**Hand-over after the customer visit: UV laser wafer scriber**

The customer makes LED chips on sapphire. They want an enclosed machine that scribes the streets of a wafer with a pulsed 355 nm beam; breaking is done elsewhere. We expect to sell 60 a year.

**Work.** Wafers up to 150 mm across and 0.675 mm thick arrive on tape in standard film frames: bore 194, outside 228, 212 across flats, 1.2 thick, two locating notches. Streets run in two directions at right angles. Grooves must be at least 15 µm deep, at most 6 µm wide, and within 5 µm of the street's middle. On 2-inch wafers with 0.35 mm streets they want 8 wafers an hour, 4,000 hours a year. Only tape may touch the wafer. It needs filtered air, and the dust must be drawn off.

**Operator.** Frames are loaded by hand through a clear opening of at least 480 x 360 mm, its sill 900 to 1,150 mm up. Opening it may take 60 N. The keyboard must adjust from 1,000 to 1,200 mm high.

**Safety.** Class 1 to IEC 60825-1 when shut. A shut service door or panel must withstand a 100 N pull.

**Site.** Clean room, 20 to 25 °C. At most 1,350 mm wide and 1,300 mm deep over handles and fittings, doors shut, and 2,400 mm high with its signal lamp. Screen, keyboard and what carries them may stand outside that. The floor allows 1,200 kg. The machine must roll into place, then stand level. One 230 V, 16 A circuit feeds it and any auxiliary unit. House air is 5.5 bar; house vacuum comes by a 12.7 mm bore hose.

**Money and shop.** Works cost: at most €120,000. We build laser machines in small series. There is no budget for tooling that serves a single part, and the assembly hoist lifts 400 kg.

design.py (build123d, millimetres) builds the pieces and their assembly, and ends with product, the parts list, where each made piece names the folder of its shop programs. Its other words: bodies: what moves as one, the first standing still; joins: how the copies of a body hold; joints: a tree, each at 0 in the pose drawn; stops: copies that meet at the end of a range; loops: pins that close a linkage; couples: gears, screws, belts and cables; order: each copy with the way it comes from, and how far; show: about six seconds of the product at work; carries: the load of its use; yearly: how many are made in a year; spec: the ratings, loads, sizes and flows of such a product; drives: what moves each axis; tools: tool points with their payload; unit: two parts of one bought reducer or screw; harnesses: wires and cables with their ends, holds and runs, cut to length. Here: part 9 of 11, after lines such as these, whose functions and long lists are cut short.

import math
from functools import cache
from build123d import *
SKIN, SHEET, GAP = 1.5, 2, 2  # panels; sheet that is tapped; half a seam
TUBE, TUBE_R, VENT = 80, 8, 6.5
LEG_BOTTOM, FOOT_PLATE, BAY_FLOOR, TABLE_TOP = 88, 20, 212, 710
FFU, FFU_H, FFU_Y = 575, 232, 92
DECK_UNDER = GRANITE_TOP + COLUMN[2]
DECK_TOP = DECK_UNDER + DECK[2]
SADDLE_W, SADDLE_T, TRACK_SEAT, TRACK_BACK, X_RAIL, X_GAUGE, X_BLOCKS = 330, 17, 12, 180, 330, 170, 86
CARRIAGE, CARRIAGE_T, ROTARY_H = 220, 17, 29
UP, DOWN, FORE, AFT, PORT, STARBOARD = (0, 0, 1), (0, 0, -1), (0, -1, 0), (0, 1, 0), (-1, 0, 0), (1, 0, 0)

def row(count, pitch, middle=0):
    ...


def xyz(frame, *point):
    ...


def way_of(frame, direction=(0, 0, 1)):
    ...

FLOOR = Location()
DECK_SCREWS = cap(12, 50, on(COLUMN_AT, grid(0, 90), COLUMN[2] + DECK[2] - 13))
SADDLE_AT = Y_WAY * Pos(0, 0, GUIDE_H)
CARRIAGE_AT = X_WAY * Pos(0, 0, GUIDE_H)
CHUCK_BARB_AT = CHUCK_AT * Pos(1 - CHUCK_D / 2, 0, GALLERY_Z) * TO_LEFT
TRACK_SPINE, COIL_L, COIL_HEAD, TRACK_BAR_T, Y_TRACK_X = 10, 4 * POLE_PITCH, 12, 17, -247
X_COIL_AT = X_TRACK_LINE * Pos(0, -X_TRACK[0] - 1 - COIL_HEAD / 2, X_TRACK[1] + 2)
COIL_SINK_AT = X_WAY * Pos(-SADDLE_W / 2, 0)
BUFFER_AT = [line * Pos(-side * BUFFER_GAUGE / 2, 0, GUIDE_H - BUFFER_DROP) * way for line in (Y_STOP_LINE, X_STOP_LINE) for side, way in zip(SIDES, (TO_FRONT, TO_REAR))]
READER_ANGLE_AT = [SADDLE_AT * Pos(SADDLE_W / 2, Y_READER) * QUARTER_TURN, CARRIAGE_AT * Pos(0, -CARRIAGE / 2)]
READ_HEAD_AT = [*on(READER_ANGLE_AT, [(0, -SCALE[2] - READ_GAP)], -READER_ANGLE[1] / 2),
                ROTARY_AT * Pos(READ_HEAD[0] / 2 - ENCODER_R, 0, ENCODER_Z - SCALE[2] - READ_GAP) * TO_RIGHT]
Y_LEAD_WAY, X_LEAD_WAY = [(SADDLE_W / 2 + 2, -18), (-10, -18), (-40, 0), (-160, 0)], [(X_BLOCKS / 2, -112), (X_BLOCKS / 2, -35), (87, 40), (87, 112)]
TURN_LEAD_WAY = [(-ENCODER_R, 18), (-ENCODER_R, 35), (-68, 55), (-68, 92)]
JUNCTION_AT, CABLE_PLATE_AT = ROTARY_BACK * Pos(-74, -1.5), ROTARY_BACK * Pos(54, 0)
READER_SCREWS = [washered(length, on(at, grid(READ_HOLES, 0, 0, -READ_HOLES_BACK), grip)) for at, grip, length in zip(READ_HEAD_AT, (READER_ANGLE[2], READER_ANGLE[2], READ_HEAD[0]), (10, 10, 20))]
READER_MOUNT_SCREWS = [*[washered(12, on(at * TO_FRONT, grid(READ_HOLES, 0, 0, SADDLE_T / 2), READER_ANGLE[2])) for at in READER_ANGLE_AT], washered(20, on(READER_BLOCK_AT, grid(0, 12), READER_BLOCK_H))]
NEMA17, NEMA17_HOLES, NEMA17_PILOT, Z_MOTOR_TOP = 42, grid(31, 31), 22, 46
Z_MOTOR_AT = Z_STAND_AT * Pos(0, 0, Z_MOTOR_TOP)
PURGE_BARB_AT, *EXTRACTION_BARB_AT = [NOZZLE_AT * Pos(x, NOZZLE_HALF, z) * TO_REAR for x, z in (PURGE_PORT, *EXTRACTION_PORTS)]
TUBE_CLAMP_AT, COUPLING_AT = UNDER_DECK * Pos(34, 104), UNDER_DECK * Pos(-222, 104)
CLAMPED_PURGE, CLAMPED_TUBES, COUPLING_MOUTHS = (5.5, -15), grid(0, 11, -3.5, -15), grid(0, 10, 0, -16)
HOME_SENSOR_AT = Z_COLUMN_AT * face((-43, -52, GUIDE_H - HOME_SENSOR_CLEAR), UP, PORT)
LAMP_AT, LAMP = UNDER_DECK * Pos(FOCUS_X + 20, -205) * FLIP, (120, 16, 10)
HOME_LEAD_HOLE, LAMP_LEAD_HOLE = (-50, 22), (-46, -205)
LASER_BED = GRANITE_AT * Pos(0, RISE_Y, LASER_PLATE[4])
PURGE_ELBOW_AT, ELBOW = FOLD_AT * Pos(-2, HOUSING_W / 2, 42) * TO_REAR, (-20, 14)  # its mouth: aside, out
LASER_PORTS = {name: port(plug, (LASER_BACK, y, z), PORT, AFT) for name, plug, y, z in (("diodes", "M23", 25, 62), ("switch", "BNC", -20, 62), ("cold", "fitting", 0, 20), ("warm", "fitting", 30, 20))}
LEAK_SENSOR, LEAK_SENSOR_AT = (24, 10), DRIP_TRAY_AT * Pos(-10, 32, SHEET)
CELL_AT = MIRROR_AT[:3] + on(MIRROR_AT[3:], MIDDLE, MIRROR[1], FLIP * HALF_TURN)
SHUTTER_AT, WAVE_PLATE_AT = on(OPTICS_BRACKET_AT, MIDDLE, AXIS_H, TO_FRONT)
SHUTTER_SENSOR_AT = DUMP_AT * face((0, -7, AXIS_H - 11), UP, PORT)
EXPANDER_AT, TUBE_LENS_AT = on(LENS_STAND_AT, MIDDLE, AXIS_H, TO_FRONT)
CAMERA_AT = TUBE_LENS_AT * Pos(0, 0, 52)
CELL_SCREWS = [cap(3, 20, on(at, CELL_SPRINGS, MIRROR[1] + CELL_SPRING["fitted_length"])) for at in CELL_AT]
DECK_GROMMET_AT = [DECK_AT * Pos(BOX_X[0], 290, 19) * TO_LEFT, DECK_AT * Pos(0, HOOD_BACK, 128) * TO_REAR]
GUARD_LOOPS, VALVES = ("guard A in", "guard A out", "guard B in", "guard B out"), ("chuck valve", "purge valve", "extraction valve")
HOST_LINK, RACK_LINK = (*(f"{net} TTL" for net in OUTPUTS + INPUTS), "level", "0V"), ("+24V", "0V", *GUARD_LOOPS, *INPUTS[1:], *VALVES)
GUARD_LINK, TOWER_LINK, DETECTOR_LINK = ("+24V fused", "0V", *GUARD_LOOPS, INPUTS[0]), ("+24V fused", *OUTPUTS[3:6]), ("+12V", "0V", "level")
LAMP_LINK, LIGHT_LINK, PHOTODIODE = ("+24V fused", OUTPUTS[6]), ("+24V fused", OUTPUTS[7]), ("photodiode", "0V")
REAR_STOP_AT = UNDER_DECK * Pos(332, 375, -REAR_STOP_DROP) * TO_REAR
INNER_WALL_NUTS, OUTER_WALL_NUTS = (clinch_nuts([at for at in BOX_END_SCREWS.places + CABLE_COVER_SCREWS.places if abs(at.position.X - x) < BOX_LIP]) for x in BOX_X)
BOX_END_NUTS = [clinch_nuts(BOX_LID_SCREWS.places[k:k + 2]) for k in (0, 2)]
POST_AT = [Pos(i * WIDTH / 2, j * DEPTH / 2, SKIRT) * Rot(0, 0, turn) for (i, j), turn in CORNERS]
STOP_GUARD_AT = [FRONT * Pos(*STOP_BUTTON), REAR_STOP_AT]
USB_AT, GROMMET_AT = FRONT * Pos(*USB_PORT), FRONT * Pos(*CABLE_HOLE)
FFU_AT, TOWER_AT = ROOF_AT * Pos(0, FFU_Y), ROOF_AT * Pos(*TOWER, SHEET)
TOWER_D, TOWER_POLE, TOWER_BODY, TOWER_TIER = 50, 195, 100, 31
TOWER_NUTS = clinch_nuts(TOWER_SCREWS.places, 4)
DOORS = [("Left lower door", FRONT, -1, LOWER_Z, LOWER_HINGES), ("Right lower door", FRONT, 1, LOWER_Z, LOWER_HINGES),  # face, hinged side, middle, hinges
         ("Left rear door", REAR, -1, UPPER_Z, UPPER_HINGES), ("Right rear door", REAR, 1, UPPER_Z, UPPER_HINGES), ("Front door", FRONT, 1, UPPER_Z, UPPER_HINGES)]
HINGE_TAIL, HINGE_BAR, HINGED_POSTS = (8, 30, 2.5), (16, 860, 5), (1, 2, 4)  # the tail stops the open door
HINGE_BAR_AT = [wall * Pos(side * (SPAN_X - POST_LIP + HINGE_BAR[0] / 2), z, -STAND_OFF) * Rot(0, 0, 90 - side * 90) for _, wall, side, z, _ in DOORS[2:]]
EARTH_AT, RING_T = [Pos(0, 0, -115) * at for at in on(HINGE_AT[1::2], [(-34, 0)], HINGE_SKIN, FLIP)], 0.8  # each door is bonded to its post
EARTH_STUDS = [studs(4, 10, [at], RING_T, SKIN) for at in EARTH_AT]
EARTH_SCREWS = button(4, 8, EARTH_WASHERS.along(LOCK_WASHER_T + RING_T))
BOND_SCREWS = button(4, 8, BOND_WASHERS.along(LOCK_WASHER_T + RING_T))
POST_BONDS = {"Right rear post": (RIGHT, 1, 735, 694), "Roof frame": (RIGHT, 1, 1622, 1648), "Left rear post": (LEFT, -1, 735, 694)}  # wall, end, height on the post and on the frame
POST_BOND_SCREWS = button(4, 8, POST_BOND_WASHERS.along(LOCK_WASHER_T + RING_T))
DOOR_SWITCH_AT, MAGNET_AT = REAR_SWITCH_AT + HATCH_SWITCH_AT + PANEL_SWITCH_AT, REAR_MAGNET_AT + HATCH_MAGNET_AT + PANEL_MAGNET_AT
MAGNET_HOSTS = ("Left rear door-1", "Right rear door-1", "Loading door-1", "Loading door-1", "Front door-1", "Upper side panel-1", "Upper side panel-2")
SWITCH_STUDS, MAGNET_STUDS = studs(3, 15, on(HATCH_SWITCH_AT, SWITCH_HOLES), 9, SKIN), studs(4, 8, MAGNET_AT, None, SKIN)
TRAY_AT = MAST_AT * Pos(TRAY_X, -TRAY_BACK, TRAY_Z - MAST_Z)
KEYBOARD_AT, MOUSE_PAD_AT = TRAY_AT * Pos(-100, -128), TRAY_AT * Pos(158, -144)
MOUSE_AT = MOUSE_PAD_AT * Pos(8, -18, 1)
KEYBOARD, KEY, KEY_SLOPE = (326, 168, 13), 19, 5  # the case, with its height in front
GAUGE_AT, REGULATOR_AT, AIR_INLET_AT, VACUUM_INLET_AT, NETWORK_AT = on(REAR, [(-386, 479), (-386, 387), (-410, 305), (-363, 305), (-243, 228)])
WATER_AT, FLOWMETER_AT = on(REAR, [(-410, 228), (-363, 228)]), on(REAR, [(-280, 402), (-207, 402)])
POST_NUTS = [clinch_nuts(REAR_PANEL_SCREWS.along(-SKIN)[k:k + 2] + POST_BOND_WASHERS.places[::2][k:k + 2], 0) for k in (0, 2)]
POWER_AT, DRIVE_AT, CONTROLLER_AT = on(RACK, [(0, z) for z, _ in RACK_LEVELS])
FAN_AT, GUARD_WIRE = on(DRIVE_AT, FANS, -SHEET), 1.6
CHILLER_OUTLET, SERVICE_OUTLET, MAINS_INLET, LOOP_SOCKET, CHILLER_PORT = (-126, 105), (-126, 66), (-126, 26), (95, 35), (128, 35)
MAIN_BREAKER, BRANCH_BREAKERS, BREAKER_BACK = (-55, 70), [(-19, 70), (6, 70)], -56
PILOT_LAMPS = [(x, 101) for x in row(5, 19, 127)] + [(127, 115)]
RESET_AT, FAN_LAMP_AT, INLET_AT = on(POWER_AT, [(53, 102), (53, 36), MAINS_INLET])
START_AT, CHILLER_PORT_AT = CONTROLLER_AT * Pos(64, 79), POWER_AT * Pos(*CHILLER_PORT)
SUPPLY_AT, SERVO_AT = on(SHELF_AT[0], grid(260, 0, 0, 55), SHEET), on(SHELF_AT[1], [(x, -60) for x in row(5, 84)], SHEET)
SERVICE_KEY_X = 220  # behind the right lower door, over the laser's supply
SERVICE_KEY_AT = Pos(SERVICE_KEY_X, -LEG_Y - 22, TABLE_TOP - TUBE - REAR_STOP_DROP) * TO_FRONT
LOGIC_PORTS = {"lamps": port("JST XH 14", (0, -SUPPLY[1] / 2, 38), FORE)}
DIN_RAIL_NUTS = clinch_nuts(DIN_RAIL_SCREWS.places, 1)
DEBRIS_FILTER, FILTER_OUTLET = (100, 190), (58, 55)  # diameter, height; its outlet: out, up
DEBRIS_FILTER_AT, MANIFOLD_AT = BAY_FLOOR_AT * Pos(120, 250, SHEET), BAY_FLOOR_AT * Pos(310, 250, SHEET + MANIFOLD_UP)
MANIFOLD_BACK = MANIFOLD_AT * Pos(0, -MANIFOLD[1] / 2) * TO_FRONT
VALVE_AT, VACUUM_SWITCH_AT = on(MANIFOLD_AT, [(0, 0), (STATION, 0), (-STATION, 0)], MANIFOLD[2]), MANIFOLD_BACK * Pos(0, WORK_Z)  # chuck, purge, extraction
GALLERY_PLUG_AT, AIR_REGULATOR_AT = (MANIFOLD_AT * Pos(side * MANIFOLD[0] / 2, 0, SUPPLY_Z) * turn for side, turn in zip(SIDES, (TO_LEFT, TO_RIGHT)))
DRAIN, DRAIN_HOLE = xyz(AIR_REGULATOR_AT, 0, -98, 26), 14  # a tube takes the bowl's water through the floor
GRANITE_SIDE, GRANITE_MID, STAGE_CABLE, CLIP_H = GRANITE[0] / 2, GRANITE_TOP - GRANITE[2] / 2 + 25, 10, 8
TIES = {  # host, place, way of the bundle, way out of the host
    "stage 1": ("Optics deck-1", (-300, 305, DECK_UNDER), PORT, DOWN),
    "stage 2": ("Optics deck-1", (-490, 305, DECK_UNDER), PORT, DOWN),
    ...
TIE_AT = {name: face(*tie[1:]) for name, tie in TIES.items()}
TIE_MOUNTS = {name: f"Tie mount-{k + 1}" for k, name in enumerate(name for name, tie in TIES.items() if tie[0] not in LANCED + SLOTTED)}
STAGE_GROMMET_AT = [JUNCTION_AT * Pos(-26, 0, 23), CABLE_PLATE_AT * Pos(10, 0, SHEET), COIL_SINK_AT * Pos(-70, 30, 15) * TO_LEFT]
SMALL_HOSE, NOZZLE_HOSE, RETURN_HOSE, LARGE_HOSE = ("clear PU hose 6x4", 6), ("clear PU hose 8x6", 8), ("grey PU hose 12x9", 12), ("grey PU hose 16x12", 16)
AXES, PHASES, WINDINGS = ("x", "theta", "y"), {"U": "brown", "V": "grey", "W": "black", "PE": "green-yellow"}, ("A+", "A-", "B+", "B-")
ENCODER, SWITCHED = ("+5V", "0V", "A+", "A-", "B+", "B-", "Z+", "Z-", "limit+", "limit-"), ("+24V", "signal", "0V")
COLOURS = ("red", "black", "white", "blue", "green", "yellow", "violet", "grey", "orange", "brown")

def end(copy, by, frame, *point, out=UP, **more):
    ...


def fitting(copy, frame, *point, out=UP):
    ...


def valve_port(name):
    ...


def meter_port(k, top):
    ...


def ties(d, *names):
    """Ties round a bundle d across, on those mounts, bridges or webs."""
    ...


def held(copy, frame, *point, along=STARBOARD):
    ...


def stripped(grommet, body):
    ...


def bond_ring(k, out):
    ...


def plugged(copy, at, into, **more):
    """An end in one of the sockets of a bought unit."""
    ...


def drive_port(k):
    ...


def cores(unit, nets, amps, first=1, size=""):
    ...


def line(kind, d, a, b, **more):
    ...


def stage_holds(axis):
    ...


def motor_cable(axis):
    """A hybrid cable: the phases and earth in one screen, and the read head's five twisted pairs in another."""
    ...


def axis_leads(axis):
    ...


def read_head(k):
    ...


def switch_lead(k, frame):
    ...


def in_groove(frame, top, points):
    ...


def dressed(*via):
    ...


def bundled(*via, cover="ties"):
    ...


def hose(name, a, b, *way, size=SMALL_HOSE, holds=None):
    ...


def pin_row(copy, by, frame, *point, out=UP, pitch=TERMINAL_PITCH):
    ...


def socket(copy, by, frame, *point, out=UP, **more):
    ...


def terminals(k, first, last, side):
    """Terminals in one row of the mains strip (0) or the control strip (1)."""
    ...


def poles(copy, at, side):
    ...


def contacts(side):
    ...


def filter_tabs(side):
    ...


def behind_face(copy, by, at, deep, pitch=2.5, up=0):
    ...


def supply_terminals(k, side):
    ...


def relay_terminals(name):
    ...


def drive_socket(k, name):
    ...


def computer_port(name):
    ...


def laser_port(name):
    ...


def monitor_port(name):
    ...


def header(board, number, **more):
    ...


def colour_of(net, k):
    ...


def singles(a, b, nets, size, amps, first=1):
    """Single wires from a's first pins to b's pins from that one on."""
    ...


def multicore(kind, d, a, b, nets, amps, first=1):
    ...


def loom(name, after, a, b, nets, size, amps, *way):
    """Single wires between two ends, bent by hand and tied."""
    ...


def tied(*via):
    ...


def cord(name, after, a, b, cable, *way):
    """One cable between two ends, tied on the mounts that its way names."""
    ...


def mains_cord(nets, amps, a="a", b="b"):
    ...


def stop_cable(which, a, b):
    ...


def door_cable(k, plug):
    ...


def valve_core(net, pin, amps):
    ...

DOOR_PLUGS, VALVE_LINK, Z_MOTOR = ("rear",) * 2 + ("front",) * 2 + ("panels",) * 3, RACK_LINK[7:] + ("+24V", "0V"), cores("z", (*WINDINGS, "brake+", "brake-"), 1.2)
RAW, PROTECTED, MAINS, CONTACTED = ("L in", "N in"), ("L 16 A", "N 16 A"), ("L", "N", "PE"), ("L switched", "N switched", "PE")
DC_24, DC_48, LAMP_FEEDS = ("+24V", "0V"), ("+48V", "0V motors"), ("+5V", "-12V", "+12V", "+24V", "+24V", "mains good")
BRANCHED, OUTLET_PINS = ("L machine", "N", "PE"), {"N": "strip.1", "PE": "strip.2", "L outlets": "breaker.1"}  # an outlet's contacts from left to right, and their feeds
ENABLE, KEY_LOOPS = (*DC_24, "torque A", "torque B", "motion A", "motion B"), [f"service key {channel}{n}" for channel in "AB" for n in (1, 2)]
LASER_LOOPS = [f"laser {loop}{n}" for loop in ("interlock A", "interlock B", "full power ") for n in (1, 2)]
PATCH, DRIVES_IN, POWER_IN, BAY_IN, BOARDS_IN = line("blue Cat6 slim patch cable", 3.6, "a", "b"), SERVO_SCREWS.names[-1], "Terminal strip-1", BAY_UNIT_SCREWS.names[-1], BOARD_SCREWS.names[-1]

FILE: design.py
POWER_WIRING = [
    loom("Inlet", POWER_IN, behind_face("Mains inlet-1", "spade 6.3", MAINS_INLET, 24, 20, -4), poles("Main breaker-1", MAIN_BREAKER, -1), RAW, "2.5 mm2", 16, 134, [-132, 405, 236], [-160, 405, 226], [-160, 435, 226], [-203, 435, 226]),
    loom("Inlet earth", POWER_IN, behind_face("Mains inlet-1", "spade 6.3", MAINS_INLET, 24, up=6), terminals(0, 6, 6, 1), ["PE"], "2.5 mm2", 0,
         140, [-132, 385, 249], [-122, 365, 277], "inlet earth", 281, [-122, 177, 280], [-242, 177, 296]),
    loom("Filter feed", POWER_IN, poles("Main breaker-1", MAIN_BREAKER, 1), filter_tabs(-1), PROTECTED, "2.5 mm2", 16, 183, [-203, 435, 347], [-203, 405, 347], [-215, 375, 305], [-258, 329, 305]),
    loom("Filtered mains", POWER_IN, filter_tabs(1), terminals(0, 1, 3, 1), MAINS, "2.5 mm2", 16, 216, [-258, 297, 328], [-242, 197, 328]),
    loom("Machine feed", POWER_IN, poles("Branch breaker-1", BRANCH_BREAKERS[0], 1), terminals(0, 4, 4, -1), BRANCHED[:1], "2.5 mm2", 10, 333, [-239, 435, 347], [-239, 395, 346], [-285, 330, 328], [-274, 187, 325]),
    loom("Contactor feed", POWER_IN, terminals(0, 4, 5, 1), contacts(1), BRANCHED[:2], "2.5 mm2", 4, 133, [-242, 185, 300], [-222, 190, 312], [-222, 225, 312], [-238, 230, 312]),
    loom("Switched mains", POWER_IN, contacts(-1), terminals(0, 13, 14, -1), CONTACTED[:2], "2.5 mm2", 4, 160, [-278, 230, 308], [-258, 205, 305], [-258, 140, 298], [-274, 140, 295]),
    loom("Motor supply feed", POWER_IN, terminals(0, 13, 15, 1), supply_terminals(0, 1), CONTACTED, "2.5 mm2", 1.8, 167, [-242, 137, 286], [-205, 137, 286], [-203, 96, 248], [-156, 96, 244]),
    loom("Logic supply feed", POWER_IN, terminals(0, 7, 9, -1), supply_terminals(1, -1), BRANCHED, "2.5 mm2", 1.3, 190, [-274, 167, 284], [-312, 167, 284], [-312, 96, 250], [-360, 96, 244]),
    {"name": "Branch feed", "after": POWER_IN,
     "ends": {"strip": terminals(0, 1, 1, -1), "machine": poles("Branch breaker-1", BRANCH_BREAKERS[0], -1), "outlets": poles("Branch breaker-2", BRANCH_BREAKERS[1], -1)},
     "holds": ties(5, "branch"),
     "runs": [dressed("strip", 192, [-274, 202, 290], [-320, 202, 290], [-346, 230, 277], "branch", 224, [-346, 365, 277], [-318, 400, 282], [-316, 428, 270], [-316, 435, 228], [-264, 435, 228], "outlets", 42, [-264, 435, 228], [-239, 435, 228], "machine")],
     "wires": singles("strip", "outlets", ["L"], "2.5 mm2", 16) + singles("outlets", "machine", ["L"], "2.5 mm2", 10)},
    {"name": "Outlets", "after": POWER_IN,
     "ends": {"strip": terminals(0, 8, 9, 1), "breaker": poles("Branch breaker-2", BRANCH_BREAKERS[1], 1),
              "chiller": behind_face("Chiller outlet-1", "spade 4.8", CHILLER_OUTLET, 22, 7), "service": behind_face("Service outlet-1", "spade 6.3", SERVICE_OUTLET, 26, 10)},
     "holds": {"fork": {"at": [-145, 385, 322], "along": AFT}},
     "runs": [tied("strip", 368, [-242, 165, 322], [-145, 165, 322], "fork"), ["fork", 60, "chiller"], ["fork", 75, "service"],
              dressed("breaker", 240, [-264, 435, 347], [-264, 350, 340], [-150, 350, 330], "fork")],
     "wires": [[net, a, f"{b}.{k}", f"{size} {colour_of(net, k)} flex", 10 * (net != "PE")] for k, (net, source) in enumerate(OUTLET_PINS.items(), 1)
               for a, b, size in ((source, "service", "2.5 mm2"), (f"service.{k}", "chiller", "1.5 mm2"))]},
    {"name": "Lamps", "after": POWER_IN,
     "ends": {"supply": plugged("Logic supply-1", SUPPLY_AT[1], LOGIC_PORTS["lamps"]), "fans": end("Fan lamp-1", "lead", FAN_LAMP_AT, 0, 0, -14, out=DOWN),
              **{f"lamp {k + 1}": behind_face(f"Pilot lamp-{k + 1}", "lead", at, 12) for k, at in enumerate(PILOT_LAMPS)}},
     "holds": {"fork": {"at": [-385, 395, 300], "along": AFT}},
     "runs": [tied("supply", 74, "fork"), ["fork", 120, "fans"], *[["fork", 84, f"lamp {k + 1}"] for k in range(len(PILOT_LAMPS))]],
     "wires": [wire for k, net in enumerate(LAMP_FEEDS) for wire in singles(f"lamp {k + 1}", "supply", (net, "0V"), "AWG24", 0.01, 2 * k + 1)] + singles("fans", "supply", ("too warm", "0V"), "AWG24", 0.02, 13)},
    loom("Frame earth", EARTH_SCREWS.names[-1], terminals(0, 18, 18, -1), end(EARTH_SCREWS.names[-1], "ring M4", EARTH_SCREWS.along(-RING_T)[-1], out=FORE, row=UP), ["PE"], "2.5 mm2", 0,
         103, [-274, 117, 278], [-292, 125, 272], [-296, 150, 232], "frame earth", 598, [-298, 52, 222], [-462, 50, 222], [-468, -150, 222], [-513, -150, 220]),
    {"name": "Unit mains", "after": BAY_IN,
     "ends": {"branch": terminals(0, 10, 12, 1), "switched": terminals(0, 16, 18, 1), "computer": {**computer_port("mains"), "exit": STARBOARD, "keyed": "angled plug"}, "laser": laser_port("mains")},
     "holds": ties(14, "cords"),
     "runs": [["branch", 135, [-215, 152, 325], "cords"], ["switched", 175, [-215, 128, 322], "cords"],
              ["cords", 715, [-90, 80, 278], [-40, 50, 262], [0, -10, 250], [0, -110, 258], [0, -140, 300], [0, -100, 340], [-10, 10, 335], [-60, 48, 316], "computer"],
              ["cords", 825, [-90, 85, 292], [-40, 56, 290], [8, 95, 285], [10, 280, 280], [15, 330, 335], [20, 280, 390], [45, 170, 345], "laser"]],
     "cables": [mains_cord(BRANCHED, 1.3, "branch", "computer"), mains_cord(CONTACTED, 2, "switched", "laser")]},
    cord("Filter unit mains", "@roof", end("Fan filter unit-1", "C13", FFU_AT, -FFU / 2, 0, -85, out=PORT, row=AFT), terminals(0, 10, 12, -1), mains_cord(BRANCHED, 0.5),
         270, [-480, 130, 1690], "fan 1", 370, [-520, 400, 1670], [-540, 445, 1610], "fan 2", 623, "fan 3", 474, [-562, 445, 790], [-530, 410, 738], [-470, 370, 700], "fan 4",
         1010, [-462, 50, 622], [-520, -80, 570], [-535, -190, 430], [-525, -130, 300], [-480, 35, 288], [-420, 70, 288], "fan 5", 170, [-302, 152, 322]),
    loom("24 V", "@control module", supply_terminals(1, 1), terminals(1, 16, 17, 1), DC_24, "1.5 mm2", 3.4, 97, [-416, 94, 244], [-430, 98, 276], "24 V out",
         666, [-430, 335, 280], [-450, 335, 328], [-450, 62, 332], [-450, 62, 460], "24 V", 187, [-450, 140, 460], [-420, 159, 515], [-353, 159, 515]),
    {"name": "48 V", "after": "@drive module",
     "ends": {"supply": supply_terminals(0, -1), **{f"drive {k + 1}": drive_socket(k, "supply") for k in range(len(SERVO_AT))}}, "holds": ties(5, "48 V out", "48 V"),
     "runs": [tied("supply", 107, [-100, 94, 244], [-70, 100, 250], [-86, 112, 277], "48 V out", 575, [-86, 335, 280], [-66, 335, 328], [-62, 75, 332], [-60, 75, 365], "48 V",
                   234, [-58, 230, 365], [-58, 260, 430], [-90, 291, 430], "drive 1"),
              *[[f"drive {k}", 115, f"drive {k + 1}"] for k in range(1, len(SERVO_AT))]],
     "wires": [wire for k in range(len(SERVO_AT)) for wire in singles(f"drive {k}" if k else "supply", f"drive {k + 1}", DC_48, "1.5 mm2", 7 - k)]},
    *[loom(f"Fan {k + 1}", DRIVES_IN, pin_row(f"Rack fan-{k + 1}", "lead", at, 0, 39, -25 - GUARD_WIRE, out=DOWN, pitch=2), drive_socket(k, "fan"), (f"fan {k + 1} +24V", "0V"), "AWG24", 0.1, 67)
      for k, at in enumerate(FAN_AT)],
]
SAFETY_WIRING = [
    {"name": "Power panel", "after": "@control module",
     "ends": {"relay": relay_terminals("panel"), **{name: {**at, "after": POWER_IN} for name, at in (
         ("coil", contacts(0)), ("reset", pin_row("Reset button-1", "solder", RESET_AT, 0, 0, -28, out=DOWN)),
         ("remote", behind_face("Interlock socket-1", "solder", LOOP_SOCKET, 14)), ("chiller", behind_face("Chiller port-1", "solder", CHILLER_PORT, 10)))}},
     "holds": {**ties(6, "panel", "relay shelf"), **ties(11, "lane")},
     "runs": [["reset", 130, "panel"], ["remote", 95, "panel"], ["chiller", 120, "panel"], tied("panel", 180, "lane"), tied("coil", 227, [-258, 230, 312], [-262, 270, 312], [-308, 275, 270], [-313, 262, 236], "lane"),
              tied("lane", 721, [-315, 66, 232], [-265, 58, 300], [-262, 55, 408], [-255, -90, 410], [-215, -90, 462], [-190, 55, 462], "relay shelf", 138, "relay")],
     "wires": singles("coil", "relay", ("coil", "0V", "mirror 1", "mirror 2"), "AWG22", 0.13)
     + [wire for k, name in enumerate(("reset", "remote", "chiller")) for wire in singles(name, "relay", (f"{name} 1", f"{name} 2"), "AWG22", 0.02, 5 + 2 * k)]
     + [[f"chiller run {n}", f"chiller.{2 + n}", f"relay.{10 + n}", f"AWG22 {COLOURS[1 + n]} flex", 0.02] for n in (1, 2)]},
    {"name": "Drive enable", "after": "@control module",
     "ends": {"relay": relay_terminals("drives"), **{f"drive {k + 1}": drive_socket(k, "logic") for k in range(len(SERVO_AT))}}, "holds": ties(5, "enable", "enable in"),
     "runs": [tied("relay", 133, [-103, 190, 470], [-90, 140, 460], "enable", 410, [-95, -60, 460], [-100, -60, 408], [-104, 48, 406], [-104, 70, 365], "enable in",
                   320, [-104, 150, 365], [-106, 165, 441], [-90, 343, 441], "drive 1"),
              *[[f"drive {k}", 115, f"drive {k + 1}"] for k in range(1, len(SERVO_AT))]],
     "wires": [wire for k in range(len(SERVO_AT)) for wire in singles(f"drive {k}" if k else "relay", f"drive {k + 1}", ENABLE, "AWG22", 1.4)]},
    {"name": "Remote link", "after": "Mains plug-1", "ends": {name: end("Interlock socket-1", "spring", POWER_AT * Pos(*LOOP_SOCKET), 0, y, 9) for name, y in zip("ab", row(2, 5))},
     "runs": [["a", 60, xyz(POWER_AT * Pos(*LOOP_SOCKET), 5, -12, 22), xyz(POWER_AT * Pos(*LOOP_SOCKET), 10, -2, 30), "b"]], "wires": [["remote link", "a.1", "b.1", "AWG22 black", 0.02]]},
    loom("Relay feed", "Terminal strip-2", terminals(1, 1, 7, -1), relay_terminals("feed"), RACK_LINK[:7], "AWG20", 2, 319, [-290, 191, 520], [-215, 250, 520], [-200, 368, 482], [-148, 368, 482]),
    loom("Start", "@control module", {**relay_terminals("start"), "after": "Terminal strip-2"}, pin_row("Start button-1", "ferrule", START_AT, 0, 0, -34, out=DOWN, pitch=10), ("start 1", "start 2"), "AWG22", 0.02,
         297, [-148, 385, 522], [-240, 340, 540], [-322, 370, 529]),
    cord("Front stop", "@control panel", pin_row("Stop button-1", "ferrule", STOP_GUARD_AT[0], 0, -10, -23, out=FORE, pitch=3), relay_terminals("front stop"), stop_cable("front", "a", "b"),
         180, "stop 1", 100, "stop bend", 265, [-472, -490, 750], [-478, -420, 730], [-484, -385, 680], "stop 2", 203, "stop 3", 615, [-440, -40, 600], [-220, 10, 560], [-160, 130, 535]),
    {"name": "Roof",
     "ends": {"rear": header("Interlock", 1, keyed="pins"), "front": header("Interlock", 2, keyed="sockets"), "panels": header("Interlock", 5), "io": header("IO", 4),
              "tower": pin_row("Tower body-1", "ferrule", TOWER_AT, 0, 0, TOWER_POLE, out=DOWN, pitch=2.5),
              **{f"switch {k + 1}": end(f"Door switch-{k + 1}", "lead", at * Rot(0, 0, 180 * (k > 1)), 19, 0, 6.5, out=STARBOARD) for k, at in enumerate(DOOR_SWITCH_AT)}},
     "holds": {**ties(3.5, "door 1", "lintel 1", "roof 5", "roof 6"), **ties(7, "door 2", "roof 1", "roof 2", "roof 3", "roof 4", "lintel 2"), **ties(13, "drop 1", "drop 2", "drop 3", "drop 4")},
     "runs": [["switch 4", 145, "door 1", 590, [390, -510, 1525], "door 2"], ["switch 3", 250, [280, -495, 1490], [330, -505, 1520], [410, -508, 1515], "door 2"],
              ["door 2", 410, [440, -480, 1380], [440, -445, 1470], "roof 1"], bundled("roof 1", 435, [400, -445, 1705], "roof 2", 505, [-360, -443, 1708], "drop 1"),
              ["switch 7", 180, [535, -445, 1618], [465, -443, 1612], "roof 1"], ["switch 5", 140, [-190, -465, 1628], [-225, -442, 1645], "roof 6", 190, [-375, -440, 1700], "drop 1"],
              ["tower", 325, xyz(TOWER_AT, 0, 0, -15), "drop 1"], ["switch 6", 205, [-545, 438, 1628], [-524, 432, 1660], [-524, 415, 1730], "roof 5", 315, [-420, 310, 1725], [-320, 255, 1718], "roof 4"],
              ["switch 2", 140, [178, 460, 1630], [150, 440, 1648], "lintel 1", 273, "lintel 2"], ["switch 1", 135, [-88, 462, 1630], [-115, 440, 1648], "lintel 2"],
              bundled("lintel 2", 385, [-295, 425, 1680], [-310, 330, 1715], "roof 4", 463, "roof 3", 260, [-385, -410, 1718], "drop 1"),
              bundled("drop 1", 505, [-410, -430, 1400], [-418, -370, 1270], "drop 2", 355, "drop 3", 245, [-300, 180, 1252], "drop 4", cover="braid"),
              ["drop 4", 305, [-170, 225, 1290], [-190, 275, 1370], [-250, 325, 1370], "io"], ["drop 4", 305, [-165, 225, 1285], [-185, 300, 1335], [-235, 345, 1330], "panels"],
              ["drop 4", 210, [-150, 225, 1270], [-135, 275, 1305], "rear"], ["drop 4", 235, [-145, 225, 1275], [-135, 265, 1300], [-135, 298, 1285], "front"]],
     "cables": [door_cable(k, plug) for k, plug in enumerate(DOOR_PLUGS)] + [multicore("black 4x0.25 cable", 4.5, "tower", "io", TOWER_LINK, 0.17)]},
]
SIGNAL_WIRING = [
    {"name": "IO", "after": BOARDS_IN,
     "ends": {"host": header("IO", 1), "rack": header("IO", 2), "video": end("Camera-1", "push-pull", CAMERA_AT, -33, 12, 40, out=PORT),
              "port": computer_port("io"), "grabber": computer_port("grabber"), "strip": terminals(1, 1, len(RACK_LINK), 1)},
     "holds": {**ties(6, "camera"), **ties(16, "io 1", "io 2"), **ties(14, "io 3", "io 4"), **ties(8, "io rack")},
     "runs": [["host", 230, [-510, 265, 1325], "io 1"], ["rack", 190, [-515, 262, 1280], "io 1"], ["video", 265, [-240, 130, 1265], "camera", 245, [-510, 205, 1275], "io 1"],
              ["io 1", 378, "io 2", 445, [-515, 228, 738], [-430, 215, 700], [-340, 185, 660], "io 3", 545, [-300, -150, 520], "io 4"],
              ["io 2", 485, [-515, 232, 738], [-420, 235, 700], [-305, 200, 660], "io rack", 310, [-275, 20, 600], [-295, 110, 555], "strip"],
              ["io 4", 265, [-320, -485, 345], "port"], ["io 4", 265, [-275, -485, 345], "grabber"]],
     "cables": [multicore("grey 13x0.14 screened cable", 7.5, "host", "port", HOST_LINK, 0.01), multicore("grey 11x0.34 cable", 8, "rack", "strip", RACK_LINK, 0.8),
                line("black camera cable with 12 V supply", 6, "video", "grabber", amps=0.25)]},
    loom("Interlock link", BOARDS_IN, header("IO", 3), header("Interlock", 3), GUARD_LINK, "AWG24", 0.1, 143, [-232, 322, 1358], [-316, 328, 1330]),
    loom("Detector link", BOARDS_IN, header("IO", 6), header("Detector", 1), DETECTOR_LINK, "AWG24", 0.02, 198, [-222, 318, 1343], [-135, 325, 1310], [-106, 290, 1288]),
    loom("Photodiode", BOARDS_IN, end("Tube lens-1", "lead", TUBE_LENS_AT, -21, 0, 28, out=PORT), header("Detector", 2), PHOTODIODE, "AWG26", 0.001,
         214, [-153, 10, 1285], [-110, 70, 1243], "photodiode", 168, [-110, 205, 1243], [-100, 225, 1288], [-92, 290, 1288]),
    {"name": "Lights", "after": DECK_SCREWS.names[-1],
     "ends": {"lamp": end("Chamber lamp-1", "lead", LAMP_AT, 10 - LAMP[0] / 2, 0, 8, out=PORT), "lens": socket("Tube lens-1", "JST PH 2", TUBE_LENS_AT, 0, 21, 30, out=AFT, after=BOARDS_IN),
              "lamp plug": header("IO", 5, after=BOARDS_IN), "lens plug": header("IO", 7, after=BOARDS_IN)},
     "holds": {**ties(5, "lights"), **ties(2.8, "lamp lead")},
     "runs": [dressed("lamp", 188, [*LAMP_LEAD_HOLE, DECK_UNDER - 12], [*LAMP_LEAD_HOLE, DECK_TOP + 16], [-52, -150, DECK_TOP + 22], "lamp lead", 362, [-53, 95, DECK_TOP + 22], [-165, 125, DECK_TOP + 8], "lights"),
              ["lens", 260, [-160, 0, 1335], "lights"], ["lights", 240, [-195, 265, 1325], [-215, 312, 1346], "lamp plug"], ["lights", 270, [-190, 268, 1330], [-220, 322, 1350], "lens plug"]],
     "cables": [multicore("black 2x0.14 cable", 2.8, "lamp", "lamp plug", LAMP_LINK, 0.1), multicore("black 2x0.14 cable", 2.8, "lens", "lens plug", LIGHT_LINK, 0.13)]},
    {"name": "Laser and valves", "after": "@services",
     "ends": {**{name: plugged("Laser head-1", LASER_BED, into) for name, into in LASER_PORTS.items()},
              "driver": laser_port("diodes"), "radio": laser_port("switch"), "interlock": laser_port("interlock"), "permit": relay_terminals("laser"),
              "leak": end("Leak sensor-1", "lead", LEAK_SENSOR_AT, 0, 0, LEAK_SENSOR[1]), "wet": relay_terminals("leak"),
              "service key": pin_row("Service key switch-1", "ferrule", SERVICE_KEY_AT, 0, 0, -34, out=DOWN, pitch=4), "mode": relay_terminals("key"),
              "stop": pin_row("Stop button-2", "ferrule", REAR_STOP_AT, 0, -10, -23, out=FORE, pitch=3), "relay": relay_terminals("rear stop"),
              "strip": terminals(1, 8, 13, -1), "cores": {"by": "strip", "at": xyz(TIE_AT["valves"], 20, 0, 3), "along": STARBOARD}, "vacuum": socket("Vacuum switch-1", "JST XH 3", VACUUM_SWITCH_AT, 0, 0, 40),
              **{net: socket(f"Solenoid valve-{k + 1}", "JST XH 2", VALVE_AT[k], 0, -17, 22, out=FORE, keyed="length") for k, net in enumerate(VALVES)},
              **{name: fitting(f"Water coupling-{k + 1}", WATER_AT[k], 0, 0, -22, out=DOWN) for k, name in enumerate(("flow", "return"))}},
     "holds": {**ties(20, "laser 1", "laser 2", "laser 3"), **ties(9, "bay 1"), **ties(6, "valves"), **ties(5, "key"), **ties(13, "bay 2"), "fork": {"at": xyz(MANIFOLD_BACK, -20, 25, 45), "along": UP}},
     "runs": [["diodes", 295, [-285, 345, 925], "laser 1"], ["switch", 220, [-240, 320, 920], "laser 1"], ["cold", 200, [-215, 335, 900], "laser 1"], ["warm", 255, [-235, 350, 900], "laser 1"],
              bundled("laser 1", 483, "laser 2", 440, [520, 295, 893], [576, 285, 810], "laser 3"), ["stop", 310, [300, 315, 1020], [265, 297, 930], "laser 2"],
              ["laser 3", 535, [440, 250, 660], [410, 180, 400], "driver"], ["laser 3", 550, [430, 250, 660], [360, 160, 400], "radio"],
              ["laser 3", 660, [450, 290, 660], [478, 380, 400], [440, 420, 245], "flow"], ["laser 3", 710, [445, 285, 660], [482, 360, 380], [400, 400, 235], "return"],
              ["laser 3", 380, [430, 230, 690], [380, 70, 695], "bay 1", 304, "bay 2", 445, [-120, 30, 620], [-170, 120, 500], "relay"],
              ["leak", 345, [-215, 440, 925], [-270, 390, 895], [-250, 310, 890], "laser 1"], ["interlock", 515, [305, 130, 380], [370, 75, 640], "bay 1"],
              ["bay 2", 390, [-70, 25, 640], [-80, 110, 525], "permit"], ["bay 2", 370, [-62, 25, 650], [-75, 110, 545], "wet"],
              ["service key", 270, [SERVICE_KEY_X, -350, 620], "key", 410, [190, -60, 700], [90, 15, 700], "bay 2", 420, [-80, 22, 625], [-92, 100, 500], "mode"],
              ["cores", 75, "fork"], ["fork", 40, "vacuum"], *[["fork", length, net] for length, net in zip((90, 135, 100), VALVES)],
              ["cores", 20, "valves", 630, [200, 180, 300], [130, 30, 620], "bay 2", 525, [-200, 20, 640], [-260, 110, 590], [-320, 185, 560], "strip"]],
     "cables": [line("black laser diode cable", 10, "diodes", "driver", amps=25), line("black coax RG58", 5, "switch", "radio"), line("blue PU hose 8x6", 8, "cold", "flow"), line("red PU hose 8x6", 8, "warm", "return"),
                multicore("yellow 6x0.25 cable", 5, "interlock", "permit", LASER_LOOPS, 0.02), multicore("yellow 4x0.34 cable", 5, "service key", "mode", KEY_LOOPS, 0.02),
                line("black 3x0.14 cable", 2.8, "leak", "wet", cores=cores("leak", SWITCHED, 0.02)),
                stop_cable("rear", "stop", "relay"), multicore("grey 6x0.34 cable", 6, "cores", "strip", VALVE_LINK, 0.4)],
     "wires": [valve_core(net, f"vacuum.{k + 1}", 0.02) for k, net in enumerate(("+24V", "vacuum on", "0V"))]
     + [valve_core(net, f"{valve}.{k + 1}", 0.13) for valve in VALVES for k, net in enumerate(("+24V", valve))]},
    *[cord(f"Drive link {k}", DRIVES_IN, drive_socket(k - 1, "bus out"), drive_socket(k, "bus in"), PATCH, 70) for k in range(1, len(SERVO_AT))],
    cord("Drive bus", BAY_IN, drive_socket(0, "bus in"), computer_port("bus"), PATCH, 320, [-68, 365, 442], [-50, 280, 420], [-72, 180, 380], "bus in",
         805, [-75, 40, 400], [-70, -170, 398], [-255, -190, 398], [-260, -260, 398], [-130, -290, 398], "bus", 215, [-120, -460, 350]),
    cord("Network", "@services", socket("Network socket-1", "RJ45", NETWORK_AT, 0, 0, -22, out=DOWN), computer_port("network"), PATCH, 140, "net 0", 101, "net 1", 272, [0, 360, 222], "net 2", 277, "net 3", 277, "net 4", 190, [-30, -460, 270]),
    cord("Laser control", BAY_IN, computer_port("serial"), laser_port("serial"), line("grey serial cable", 5, "a", "b"), 172, [-125, -470, 235], "serial", 160, [62, -470, 235]),
    cord("Laser gate", BAY_IN, drive_socket(2, "gate"), laser_port("gate"), line("black coax RG174", 2.8, "a", "b"), 155, "gate 1", 630, [-235, 45, 396], [-215, -80, 396], [-150, -145, 396], [-50, -50, 404], "gate 2", 290, [200, 20, 365], [235, 90, 325]),
    cord("Front USB", "@control panel", end("USB socket-1", "lead", USB_AT, 0, 0, -24 - SKIN, out=DOWN), computer_port("panel"), line("black USB cable", 4, "a", "b", amps=0.5),
         160, [-400, -420, 730], "usb", 355, [-385, -430, 540], [-370, -470, 420]),
]
HARNESSES = [
    {"name": "Mains cord", "after": "Mains plug-1",
     "ends": {"plug": end("Mains inlet-1", "C19", INLET_AT, 0, 0, 60, drawn="Mains plug-1"), "supply": {"by": "open", "at": [380, 680, 5], "out": PORT}},
     "runs": [["plug", 660, [-70, 640, 200], [130, 670, 70], "supply"]], "cables": [line("black mains cord 3x2.5", 10, "plug", "supply", amps=16)]},
    {"name": "Stage", "after": "@deck",
     "ends": {"x coil": end("X motor coil-1", "solder", X_COIL_AT, COIL_L / 2, 0, -8, out=STARBOARD, row=AFT, pitch=2, fitted_in_place=True), "x": stripped(STAGE_GROMMET_AT[0], "carriage"),
              "theta coil": end("Torque motor stator-1", "lead", STAGE_GROMMET_AT[1], 0, 0, -39, pitch=1.5, row=UP), "theta": stripped(STAGE_GROMMET_AT[1], "carriage"),
              "x head": read_head(1), "theta head": read_head(2), "x drive": drive_port(2), "theta drive": drive_port(3)},
     "holds": {**stage_holds("x"), **stage_holds("theta"), **ties(20, "stage 1", "stage 2", "stage 3", "stage 5"), **ties(24, "stage 4")},
     "runs": [["x coil", 75, xyz(JUNCTION_AT, -20, -24, 7), xyz(JUNCTION_AT, -20, -9, 7), "x", 10, "x grommet", 480, [150, 200, 1090], "x clip", 320, "stage 1"],
              dressed("x head", 328, xyz(READER_ANGLE_AT[1], X_BLOCKS / 2 - 4, -10, -22), xyz(READER_ANGLE_AT[1], X_BLOCKS / 2, -9, 12), *in_groove(CARRIAGE_AT, CARRIAGE_T, X_LEAD_WAY), xyz(JUNCTION_AT, -12, -12, 6), xyz(JUNCTION_AT, -14, 0, 7), "x"),
              dressed("theta head", 129, *in_groove(CARRIAGE_AT, CARRIAGE_T, TURN_LEAD_WAY[1:]), xyz(STAGE_GROMMET_AT[1], 2, -3, -18), "theta"),
              ["theta coil", 35, "theta", 10, "theta grommet", 465, [10, 180, 1090], "theta clip", 215, "stage 1"],
              ["stage 1", 200, "stage 2", 395, [-565, 305, 1100], "stage 3", 415, [-560, 303, 760], [-520, 300, 735], [-440, 230, 680], "stage 4",
               760, [-420, 0, 630], [-375, -150, 570], [-345, -150, 440], [-308, 15, 415], "stage 5", 137, "x drive"], ["stage 5", 144, "theta drive"]],
     "cables": [motor_cable("x"), motor_cable("theta")], "wires": axis_leads("x") + axis_leads("theta")},
    {"name": "Y motor", "after": "@deck",
     "ends": {"y coil": end("Y motor coil-1", "lead", COIL_SINK_AT, -10, 30, 2.5, out=PORT), "y": stripped(STAGE_GROMMET_AT[2], "saddle"),
              "y head": read_head(0), "y drive": drive_port(4)},
     "holds": {**stage_holds("y"), **ties(STAGE_CABLE, "y 1", "y 2", "y 3")},
     "runs": [dressed("y head", 478, xyz(READER_ANGLE_AT[0], 33, -10, -22), xyz(READER_ANGLE_AT[0], 34, -9, 12), *in_groove(SADDLE_AT, SADDLE_T, [*Y_LEAD_WAY[:-1], (-152, 0)]),
                      xyz(COIL_SINK_AT, 2, 0, 3.5), xyz(COIL_SINK_AT, -46, 0, 4), xyz(COIL_SINK_AT, -52, 26, 15), "y"),
              ["y coil", 60, xyz(COIL_SINK_AT, -36, 30, 4), "y", 10, "y grommet", 392, [-350, -30, 1070], "y clip", 170, "y 1", 430, [-565, -210, 1090], "y 2",
               890, [-510, -105, 738], [-450, -90, 660], [-425, -150, 580], [-415, -255, 505], [-420, -200, 415], [-426, 10, 405], "y 3", 130, "y drive"]],
     "cables": [motor_cable("y")], "wires": axis_leads("y")},

    {"name": "Deck", "after": "Deck grommet-2",
     "ends": {"z motor": end("Z motor case-1", "lead", Z_MOTOR_AT, 0, NEMA17 / 2, -12, out=AFT, row=STARBOARD, pitch=1.5), "z": stripped(DECK_GROMMET_AT[1], "frame"), "z drive": drive_port(0),
              "plate": end("Wave plate motor-1", "JST XH 7", WAVE_PLATE_AT, -NEMA17 / 2, 0, -24, out=PORT, row=UP, fitted_in_place=True), "plate drive": drive_port(1),
              "shutter": end("Shutter solenoid-1", "JST XH 2", SHUTTER_AT, -NEMA17 / 2, 0, -16, out=PORT, row=UP, fitted_in_place=True), "relay": relay_terminals("shutter"),
              "home": switch_lead(1, HOME_SENSOR_AT), "shut": switch_lead(2, SHUTTER_SENSOR_AT)},
     "holds": {**{name: held(f"Deck grommet-{k + 1}", DECK_GROMMET_AT[k], along=UP) for k, name in enumerate(("wall", "hood"))},
               **ties(7, "head 1", "head 2", "head 3", "head 4"), **ties(9, "box", "deck 1", "deck 2", "deck edge", "deck 3"), **ties(12, "deck 4"), **ties(10, "deck 5")},
     "runs": [["plate", 195, "box"], ["shutter", 145, "box"], ["shut", 205, [450, 262, 1242], "box"],
              dressed("z motor", 102, xyz(Z_MOTOR_AT, 0, 28, -6), xyz(DECK_GROMMET_AT[1], 0, -30, -7), xyz(DECK_GROMMET_AT[1], 0, -8, -12), "z"), ["z", 5, "hood"],
              dressed("home", 237, [*HOME_LEAD_HOLE, DECK_UNDER + 10], [*HOME_LEAD_HOLE, DECK_TOP + 20], [-48, 66, DECK_TOP + 110], xyz(DECK_GROMMET_AT[1], 14, 2, -13), "hood"),
              bundled("hood", 265, [-15, 125, 1335], [-70, 128, 1262], "head 1", 283, "head 2", 150, [-535, 100, 1262], "head 3", 378, "head 4", 625, [-552, 100, 765], [-515, 105, 738], [-440, 150, 685], [-190, 200, 660], "deck 4"),
              bundled("box", 236, "wall", 168, "deck 1", 325, [-187, 328, 1251], "deck 2", 200, [-508, 355, 1256], [-545, 360, 1256], "deck edge", 378, "deck 3",
                       715, [-552, 360, 765], [-520, 358, 738], [-400, 340, 650], [-200, 280, 637], "deck 4"),
              ["deck 4", 320, [-110, 55, 570], "relay"], ["deck 4", 660, [-140, 0, 615], [-165, -110, 560], [-165, -110, 440], [-140, 20, 410], "deck 5", 140, "z drive"], ["deck 5", 140, "plate drive"]],
     "wires": [[net, f"z motor.{pin}", f"z.{pin}", f"AWG24 {colour} PTFE", amps] for net, pin, _, colour, amps in Z_MOTOR],
     "cables": [line("yellow 6x0.34 screened cable", 5.5, "z", "z drive", cores=Z_MOTOR),
                line("grey 7x0.25 screened cable", 5.5, "plate", "plate drive", cores=cores("plate", WINDINGS, 1) + [[f"index {net}", str(5 + k), str(7 + k), COLOURS[4 + k], 0.02] for k, net in enumerate(SWITCHED)]),
                line("yellow 2x0.34 cable", 4.5, "shutter", "relay", cores=cores("shutter", ("+24V", "0V"), 0.2)),
                line("black 3x0.14 cable", 2.8, "shut", "relay", cores=cores("shut", SWITCHED, 0.02, 3)),
                line("black 3x0.14 cable", 2.8, "home", "z drive", cores=cores("home", SWITCHED, 0.02, 7))]},
    {"name": "Stage hoses", "after": "@deck",
     "ends": {"barb": fitting("Hose barb-1", CHUCK_BARB_AT, 0, 0, 12), "blow": fitting("Hose barb-2", PURGE_BARB_AT, 0, 0, 12),
              "large": fitting("Extraction coupling-1", COUPLING_AT, -40, 0, -16, out=PORT),
              "valve": valve_port("chuck"), "meter": meter_port(0, 1), "filter": fitting("Debris filter-1", DEBRIS_FILTER_AT, 0, 0, DEBRIS_FILTER[1])},
     "holds": {"clamp": held("Tube clamp-1", TUBE_CLAMP_AT, 0, *CLAMPED_PURGE), **ties(6, "chuck"), **ties(11, "hose 1"), **ties(22, "hose 2", "hose 3", "hose 4", "hose 5")},
     "runs": [["barb", 450, [-220, -170, 1095], [-170, -280, 1150], "chuck", 315, "hose 1"], ["blow", 280, [62, 15, 1112], [105, 90, 1150], "clamp", 295, [-60, 112, 1160], [-130, 75, 1160], "hose 1"], ["hose 1", 260, "hose 2"], ["large", 238, "hose 2"],
              ["hose 2", 415, [-565, 35, 1090], "hose 3", 385, [-510, -40, 738], [-420, -40, 695], "hose 4", 355, "hose 5"],
              ["hose 5", 495, "filter"], ["hose 5", 720, [260, 200, 620], "meter"], ["hose 5", 735, [250, 220, 560], [305, 360, 420], "valve"]],
     "cables": [line(*SMALL_HOSE, "barb", "valve"), line(*SMALL_HOSE, "blow", "meter"), line(*LARGE_HOSE, "large", "filter")]},
    *[hose(f"Nozzle extraction {k + 1}", fitting(f"Extraction barb-{k + 1}", at, 0, 0, 12), fitting("Extraction coupling-1", COUPLING_AT, 38, *COUPLING_MOUTHS[k], out=STARBOARD),
           255 + 35 * k, [48 + 24 * k, 10, 1102], [92 + 24 * k, 80, 1142], "clamp", 222, size=NOZZLE_HOSE, holds={"clamp": held("Tube clamp-1", TUBE_CLAMP_AT, 0, *CLAMPED_TUBES[k])}) for k, at in enumerate(EXTRACTION_BARB_AT)],
    hose("Mirror purge", fitting("Purge elbow-1", PURGE_ELBOW_AT, ELBOW[0], 0, ELBOW[1], out=PORT), valve_port("mirror"), 130, [556, 425, 895], "purge", 640, [550, 398, 760], [510, 390, 735], [440, 380, 600], [350, 350, 370], holds=ties(6, "purge")),
    hose("Air supply", fitting("Air inlet-1", AIR_INLET_AT, 0, 0, -22, out=DOWN), fitting("Air regulator-1", AIR_REGULATOR_AT, 0, 0, 58), 305, [500, 310, 315]),
    hose("Bowl drain", fitting("Air regulator-1", FLOOR, *DRAIN, out=DOWN), {"by": "open", "at": [*DRAIN[:2], BAY_FLOOR - TUBE], "out": UP}, 140),
    hose("Vacuum supply", fitting("Vacuum inlet-1", VACUUM_INLET_AT, 0, 0, -22, out=DOWN), valve_port("vacuum"), 248, size=LARGE_HOSE),
    hose("Regulator feed", fitting("Vacuum regulator-1", REGULATOR_AT, 21, 0, -38, out=STARBOARD), valve_port("to regulator"), 270),
    hose("Regulator return", fitting("Vacuum regulator-1", REGULATOR_AT, -21, 0, -38, out=PORT), valve_port("from regulator"), 280),
    hose("Gauge line", fitting("Vacuum gauge-1", GAUGE_AT, 0, 0, -40, out=DOWN), fitting("Vacuum regulator-1", REGULATOR_AT, 0, 0, -52, out=DOWN), 160),
    hose("Purge feed", meter_port(0, 0), valve_port("purge"), 266),
    hose("Filter outlet", meter_port(1, 0), fitting("Debris filter-1", DEBRIS_FILTER_AT, 0, *FILTER_OUTLET, out=AFT), 232, size=RETURN_HOSE),
    hose("Extraction return", meter_port(1, 1), valve_port("extraction"), 285, size=RETURN_HOSE),
    {"name": "Console",
     "ends": {"video out": computer_port("video"), "usb out": computer_port("console"), "power out": computer_port("monitor"), **{name: monitor_port(name) for name in ("video in", "usb in", "power in")}},
     "holds": ties(11, "console 1", "console 2", "console 3"),
     "runs": [["video out", 515, [-190, -440, 520], "console 1"], ["usb out", 540, [-140, -440, 520], "console 1"], ["power out", 515, [-235, -440, 520], "console 1"],
              ["console 1", 1500, [-420, -170, 620], [-470, -180, 330], [-470, -260, 280], [-470, -350, 330], [-438, -370, 600],
               [-438, -420, 735], xyz(GROMMET_AT, 0, 0, -20), xyz(GROMMET_AT, 0, 0, 15), [-490, -580, 765], [-575, -600, 820], "console 2",
               455, [-670, -670, 1000], [-690, -745, 1090], "console 3"], ["console 3", 155, "video in"], ["console 3", 145, "usb in"], ["console 3", 160, "power in"]],
     "cables": [line("black video cable", 7, "video out", "video in"), multicore("black 2x0.75 cable", 4.5, "power out", "power in", ("+12V monitor", "0V"), 2.5),
                line("black USB cable", 4, "usb out", "usb in", amps=0.5)]},
    {"name": "Mouse lead", "ends": {"a": end("Mouse-1", "lead", MOUSE_AT, 0, 57, 9, out=AFT), "b": monitor_port("mouse")},
     "runs": [["a", 315, xyz(TRAY_AT, 100, -2, 16), "b"]], "cables": [line("black USB cable", 3, "a", "b", amps=0.1)]},
    {"name": "Keyboard lead", "ends": {"a": end("Keyboard-1", "lead", KEYBOARD_AT, 85, KEYBOARD[1] / 2, 10, out=AFT), "b": monitor_port("keyboard")},
     "runs": [["a", 215, "b"]], "cables": [line("grey USB cable", 3, "a", "b", amps=0.1)]},
    *[{"name": f"{DOORS[k][0]} earth", "after": "@" + DOORS[k][0].lower(),
       "ends": {"post": {"on": screw, "by": "ring M4", "at": xyz(at), "out": DOWN, "row": way_of(at)},
                "door": {"on": stud.names[0], "by": "ring M4", "at": xyz(EARTH_AT[k]), "out": DOWN, "row": way_of(EARTH_AT[k])}},
       "runs": [["post", 115, "door"]], "wires": [["PE", "post.1", "door.1", "1.5 mm2 green-yellow flex"]]}
      for k, ((stud, _), screw, at) in enumerate(zip(EARTH_STUDS, EARTH_SCREWS.names, EARTH_SCREWS.along(-RING_T)))],
    {"name": "Deck earth", "after": BOND_SCREWS.names[-1],
     "ends": {name: {"on": screw, "by": "ring M4", "at": xyz(at), "out": way, "row": way_of(at)} for name, screw, at, way in zip(("frame", "deck"), BOND_SCREWS.names, BOND_SCREWS.along(-RING_T), (UP, DOWN))},
     "runs": [["frame", 535, [560, 55, 950], "deck"]], "wires": [["PE", "frame.1", "deck.1", "2.5 mm2 green-yellow flex"]]},
    *[{"name": f"{name} earth", "after": POST_BOND_SCREWS.names[-1], "ends": {"post": bond_ring(2 * k, FORE), "frame": bond_ring(2 * k + 1, AFT)},
       "runs": [["post", 100, "frame"]], "wires": [["PE", "post.1", "frame.1", "2.5 mm2 green-yellow flex"]]} for k, name in enumerate(POST_BONDS)],
    *POWER_WIRING, *SAFETY_WIRING, *SIGNAL_WIRING,
]

# ---------------------------------------------------------------- order of assembly
BOTH = (PORT, STARBOARD)
CLINCH_NUTS = {"Optics box inner wall-1": INNER_WALL_NUTS, "Optics box outer wall-1": OUTER_WALL_NUTS, "Optics box end-1": BOX_END_NUTS[0], "Optics box end-2": BOX_END_NUTS[1],
               "Corner post-1": POST_NUTS[0], "Corner post-2": POST_NUTS[1], "Roof-1": TOWER_NUTS, "Breaker bracket-1": DIN_RAIL_NUTS}


def copies(name, last, first=1):
    return [f"{name}-{k}" for k in range(first, last + 1)]


def put(names, way=None, travel=60):
    """One step; names are copies, as a list or parted by commas."""
    return [{"put": names.split(", ") if isinstance(names, str) else list(names), **({"from": list(way), "travel": travel} if way else {})}]


def each(name, places, travel=40, first=1, direction=(0, 0, 1)):
    """Copies that each come in along an axis of their own."""
    return by_way(copies(name, first + len(places) - 1, first), places, travel, direction)


def by_way(names, places, travel, direction=(0, 0, 1)):
    ways = {}
    for name, place in zip(names, places):
        ways.setdefault(way_of(place, direction), []).append(name)
    return [step for way, together in ways.items() for step in put(together, way, travel)]


def fit(*sets):
    return [step for s in sets for step in by_way(s.names, s.places, s.length + 20 if s.length else 45)]


def pressed(*sets):
    """Clinch studs go in from the far face."""
    return [step for s, _ in sets for step in by_way(s.names, s.places, s.length + 20, DOWN)]


def led(names, *moves):
    """Copies that are brought in by hand round what is there; the moves go from their place outward."""
    return [{**put(names)[0], "path": [list(move) for move in moves]}]


def unit(name, steps, way=None, travel=100, path=None):
    """A sub-assembly that is built aside and then put in."""
    return [{"group": name, "steps": steps}, {"put": ["@" + name], **({"path": path} if path else {"from": list(way), "travel": travel})}]


def named(steps):
    return [name for step in steps for name in (named(step["steps"]) if "group" in step else step["put"]) if name[0] != "@"]


def mounts(*hosts):
    """The tie mounts that stick to those copies."""
    return [step for name, mount in TIE_MOUNTS.items() if TIES[name][0] in hosts for step in put(mount, TIES[name][3], 100)]


def with_nuts(host):
    """A piece of sheet, and the clinch nuts that are pressed into it."""
    return put(host) + fit(CLINCH_NUTS[host])


def magnets(host):
    """The coded magnets of a door or panel, each on its clinch stud."""
    return [step for k, at in enumerate(MAGNET_AT) if MAGNET_HOSTS[k] == host for step in put(MAGNET_STUDS[0].names[k], way_of(at, DOWN), 30) + put(f"Coded magnet-{k + 1}", way_of(at))]


def guide_blocks(first, way, travel, leading):
    """Four blocks, slid on from one end of a pair of rails."""
    names = copies("Guide block", first + 3, first)
    return put(names[leading::2], way, travel) + put(names[1 - leading::2], way, travel)


def buffers(k):
    return unit(f"buffers {k + 1}", put(f"Buffer holder-{k + 1}") + each("Buffer", BUFFER_AT[2 * k:2 * k + 2], 60, 2 * k + 1), DOWN)


def reader(k, mount, way, travel=60):
    """Read head k on its mount, and that on the stage."""
    steps = put(mount) + put(f"Read head-{k + 1}", way_of(READ_HEAD_AT[k], DOWN)) + fit(*READER_SCREWS[k])
    return unit(f"reader {k + 1}", steps, way, travel) + fit(*READER_MOUNT_SCREWS[k])


def mirror_mount(k, host, travel=200):
    """Mirror k in its cell, sprung on its stand."""
    out, back = way_of(CELL_AT[k]), way_of(CELL_AT[k], DOWN)
    cell = unit(f"mirror {k + 1}", put(f"Mirror cell-{k + 1}") + put([f"Mirror-{k + 1}", *copies("Mirror adjuster", 2 * k + 2, 2 * k + 1)], out) + put(f"Cell ball-{k + 1}", back), out)
    return unit(f"mirror mount {k + 1}", put(host) + put(f"Seat plate-{k + 1}", out) + cell + put(copies("Cell spring", 2 * k + 2, 2 * k + 1), out) + fit(CELL_SCREWS[k]), UP, travel)


def leg(k):
    return put(f"Leg-{k}") + put(f"Foot plate-{k}", DOWN) + put(f"Leg cap-{k}", UP)


def post(k):
    """Corner post k with what is pressed in, welded on and stuck on."""
    name = f"Corner post-{k}"
    bar = [step for n, at in enumerate(HINGE_BAR_AT) if HINGED_POSTS[n] == k for step in put(f"Hinge bar-{n + 1}", way_of(at, DOWN))]
    return unit(f"post {k}", (with_nuts if name in CLINCH_NUTS else put)(name) + bar + mounts(name), way_of(POST_AT[k - 1] * Rot(0, 0, 45), STARBOARD))


def under_beam(out, names, screws, drop=40):
    """Switches, catches and keepers go under a beam or rail, through the open side."""
    return put(names, out) + led(screws, (0, 0, -drop), [200 * v for v in out])
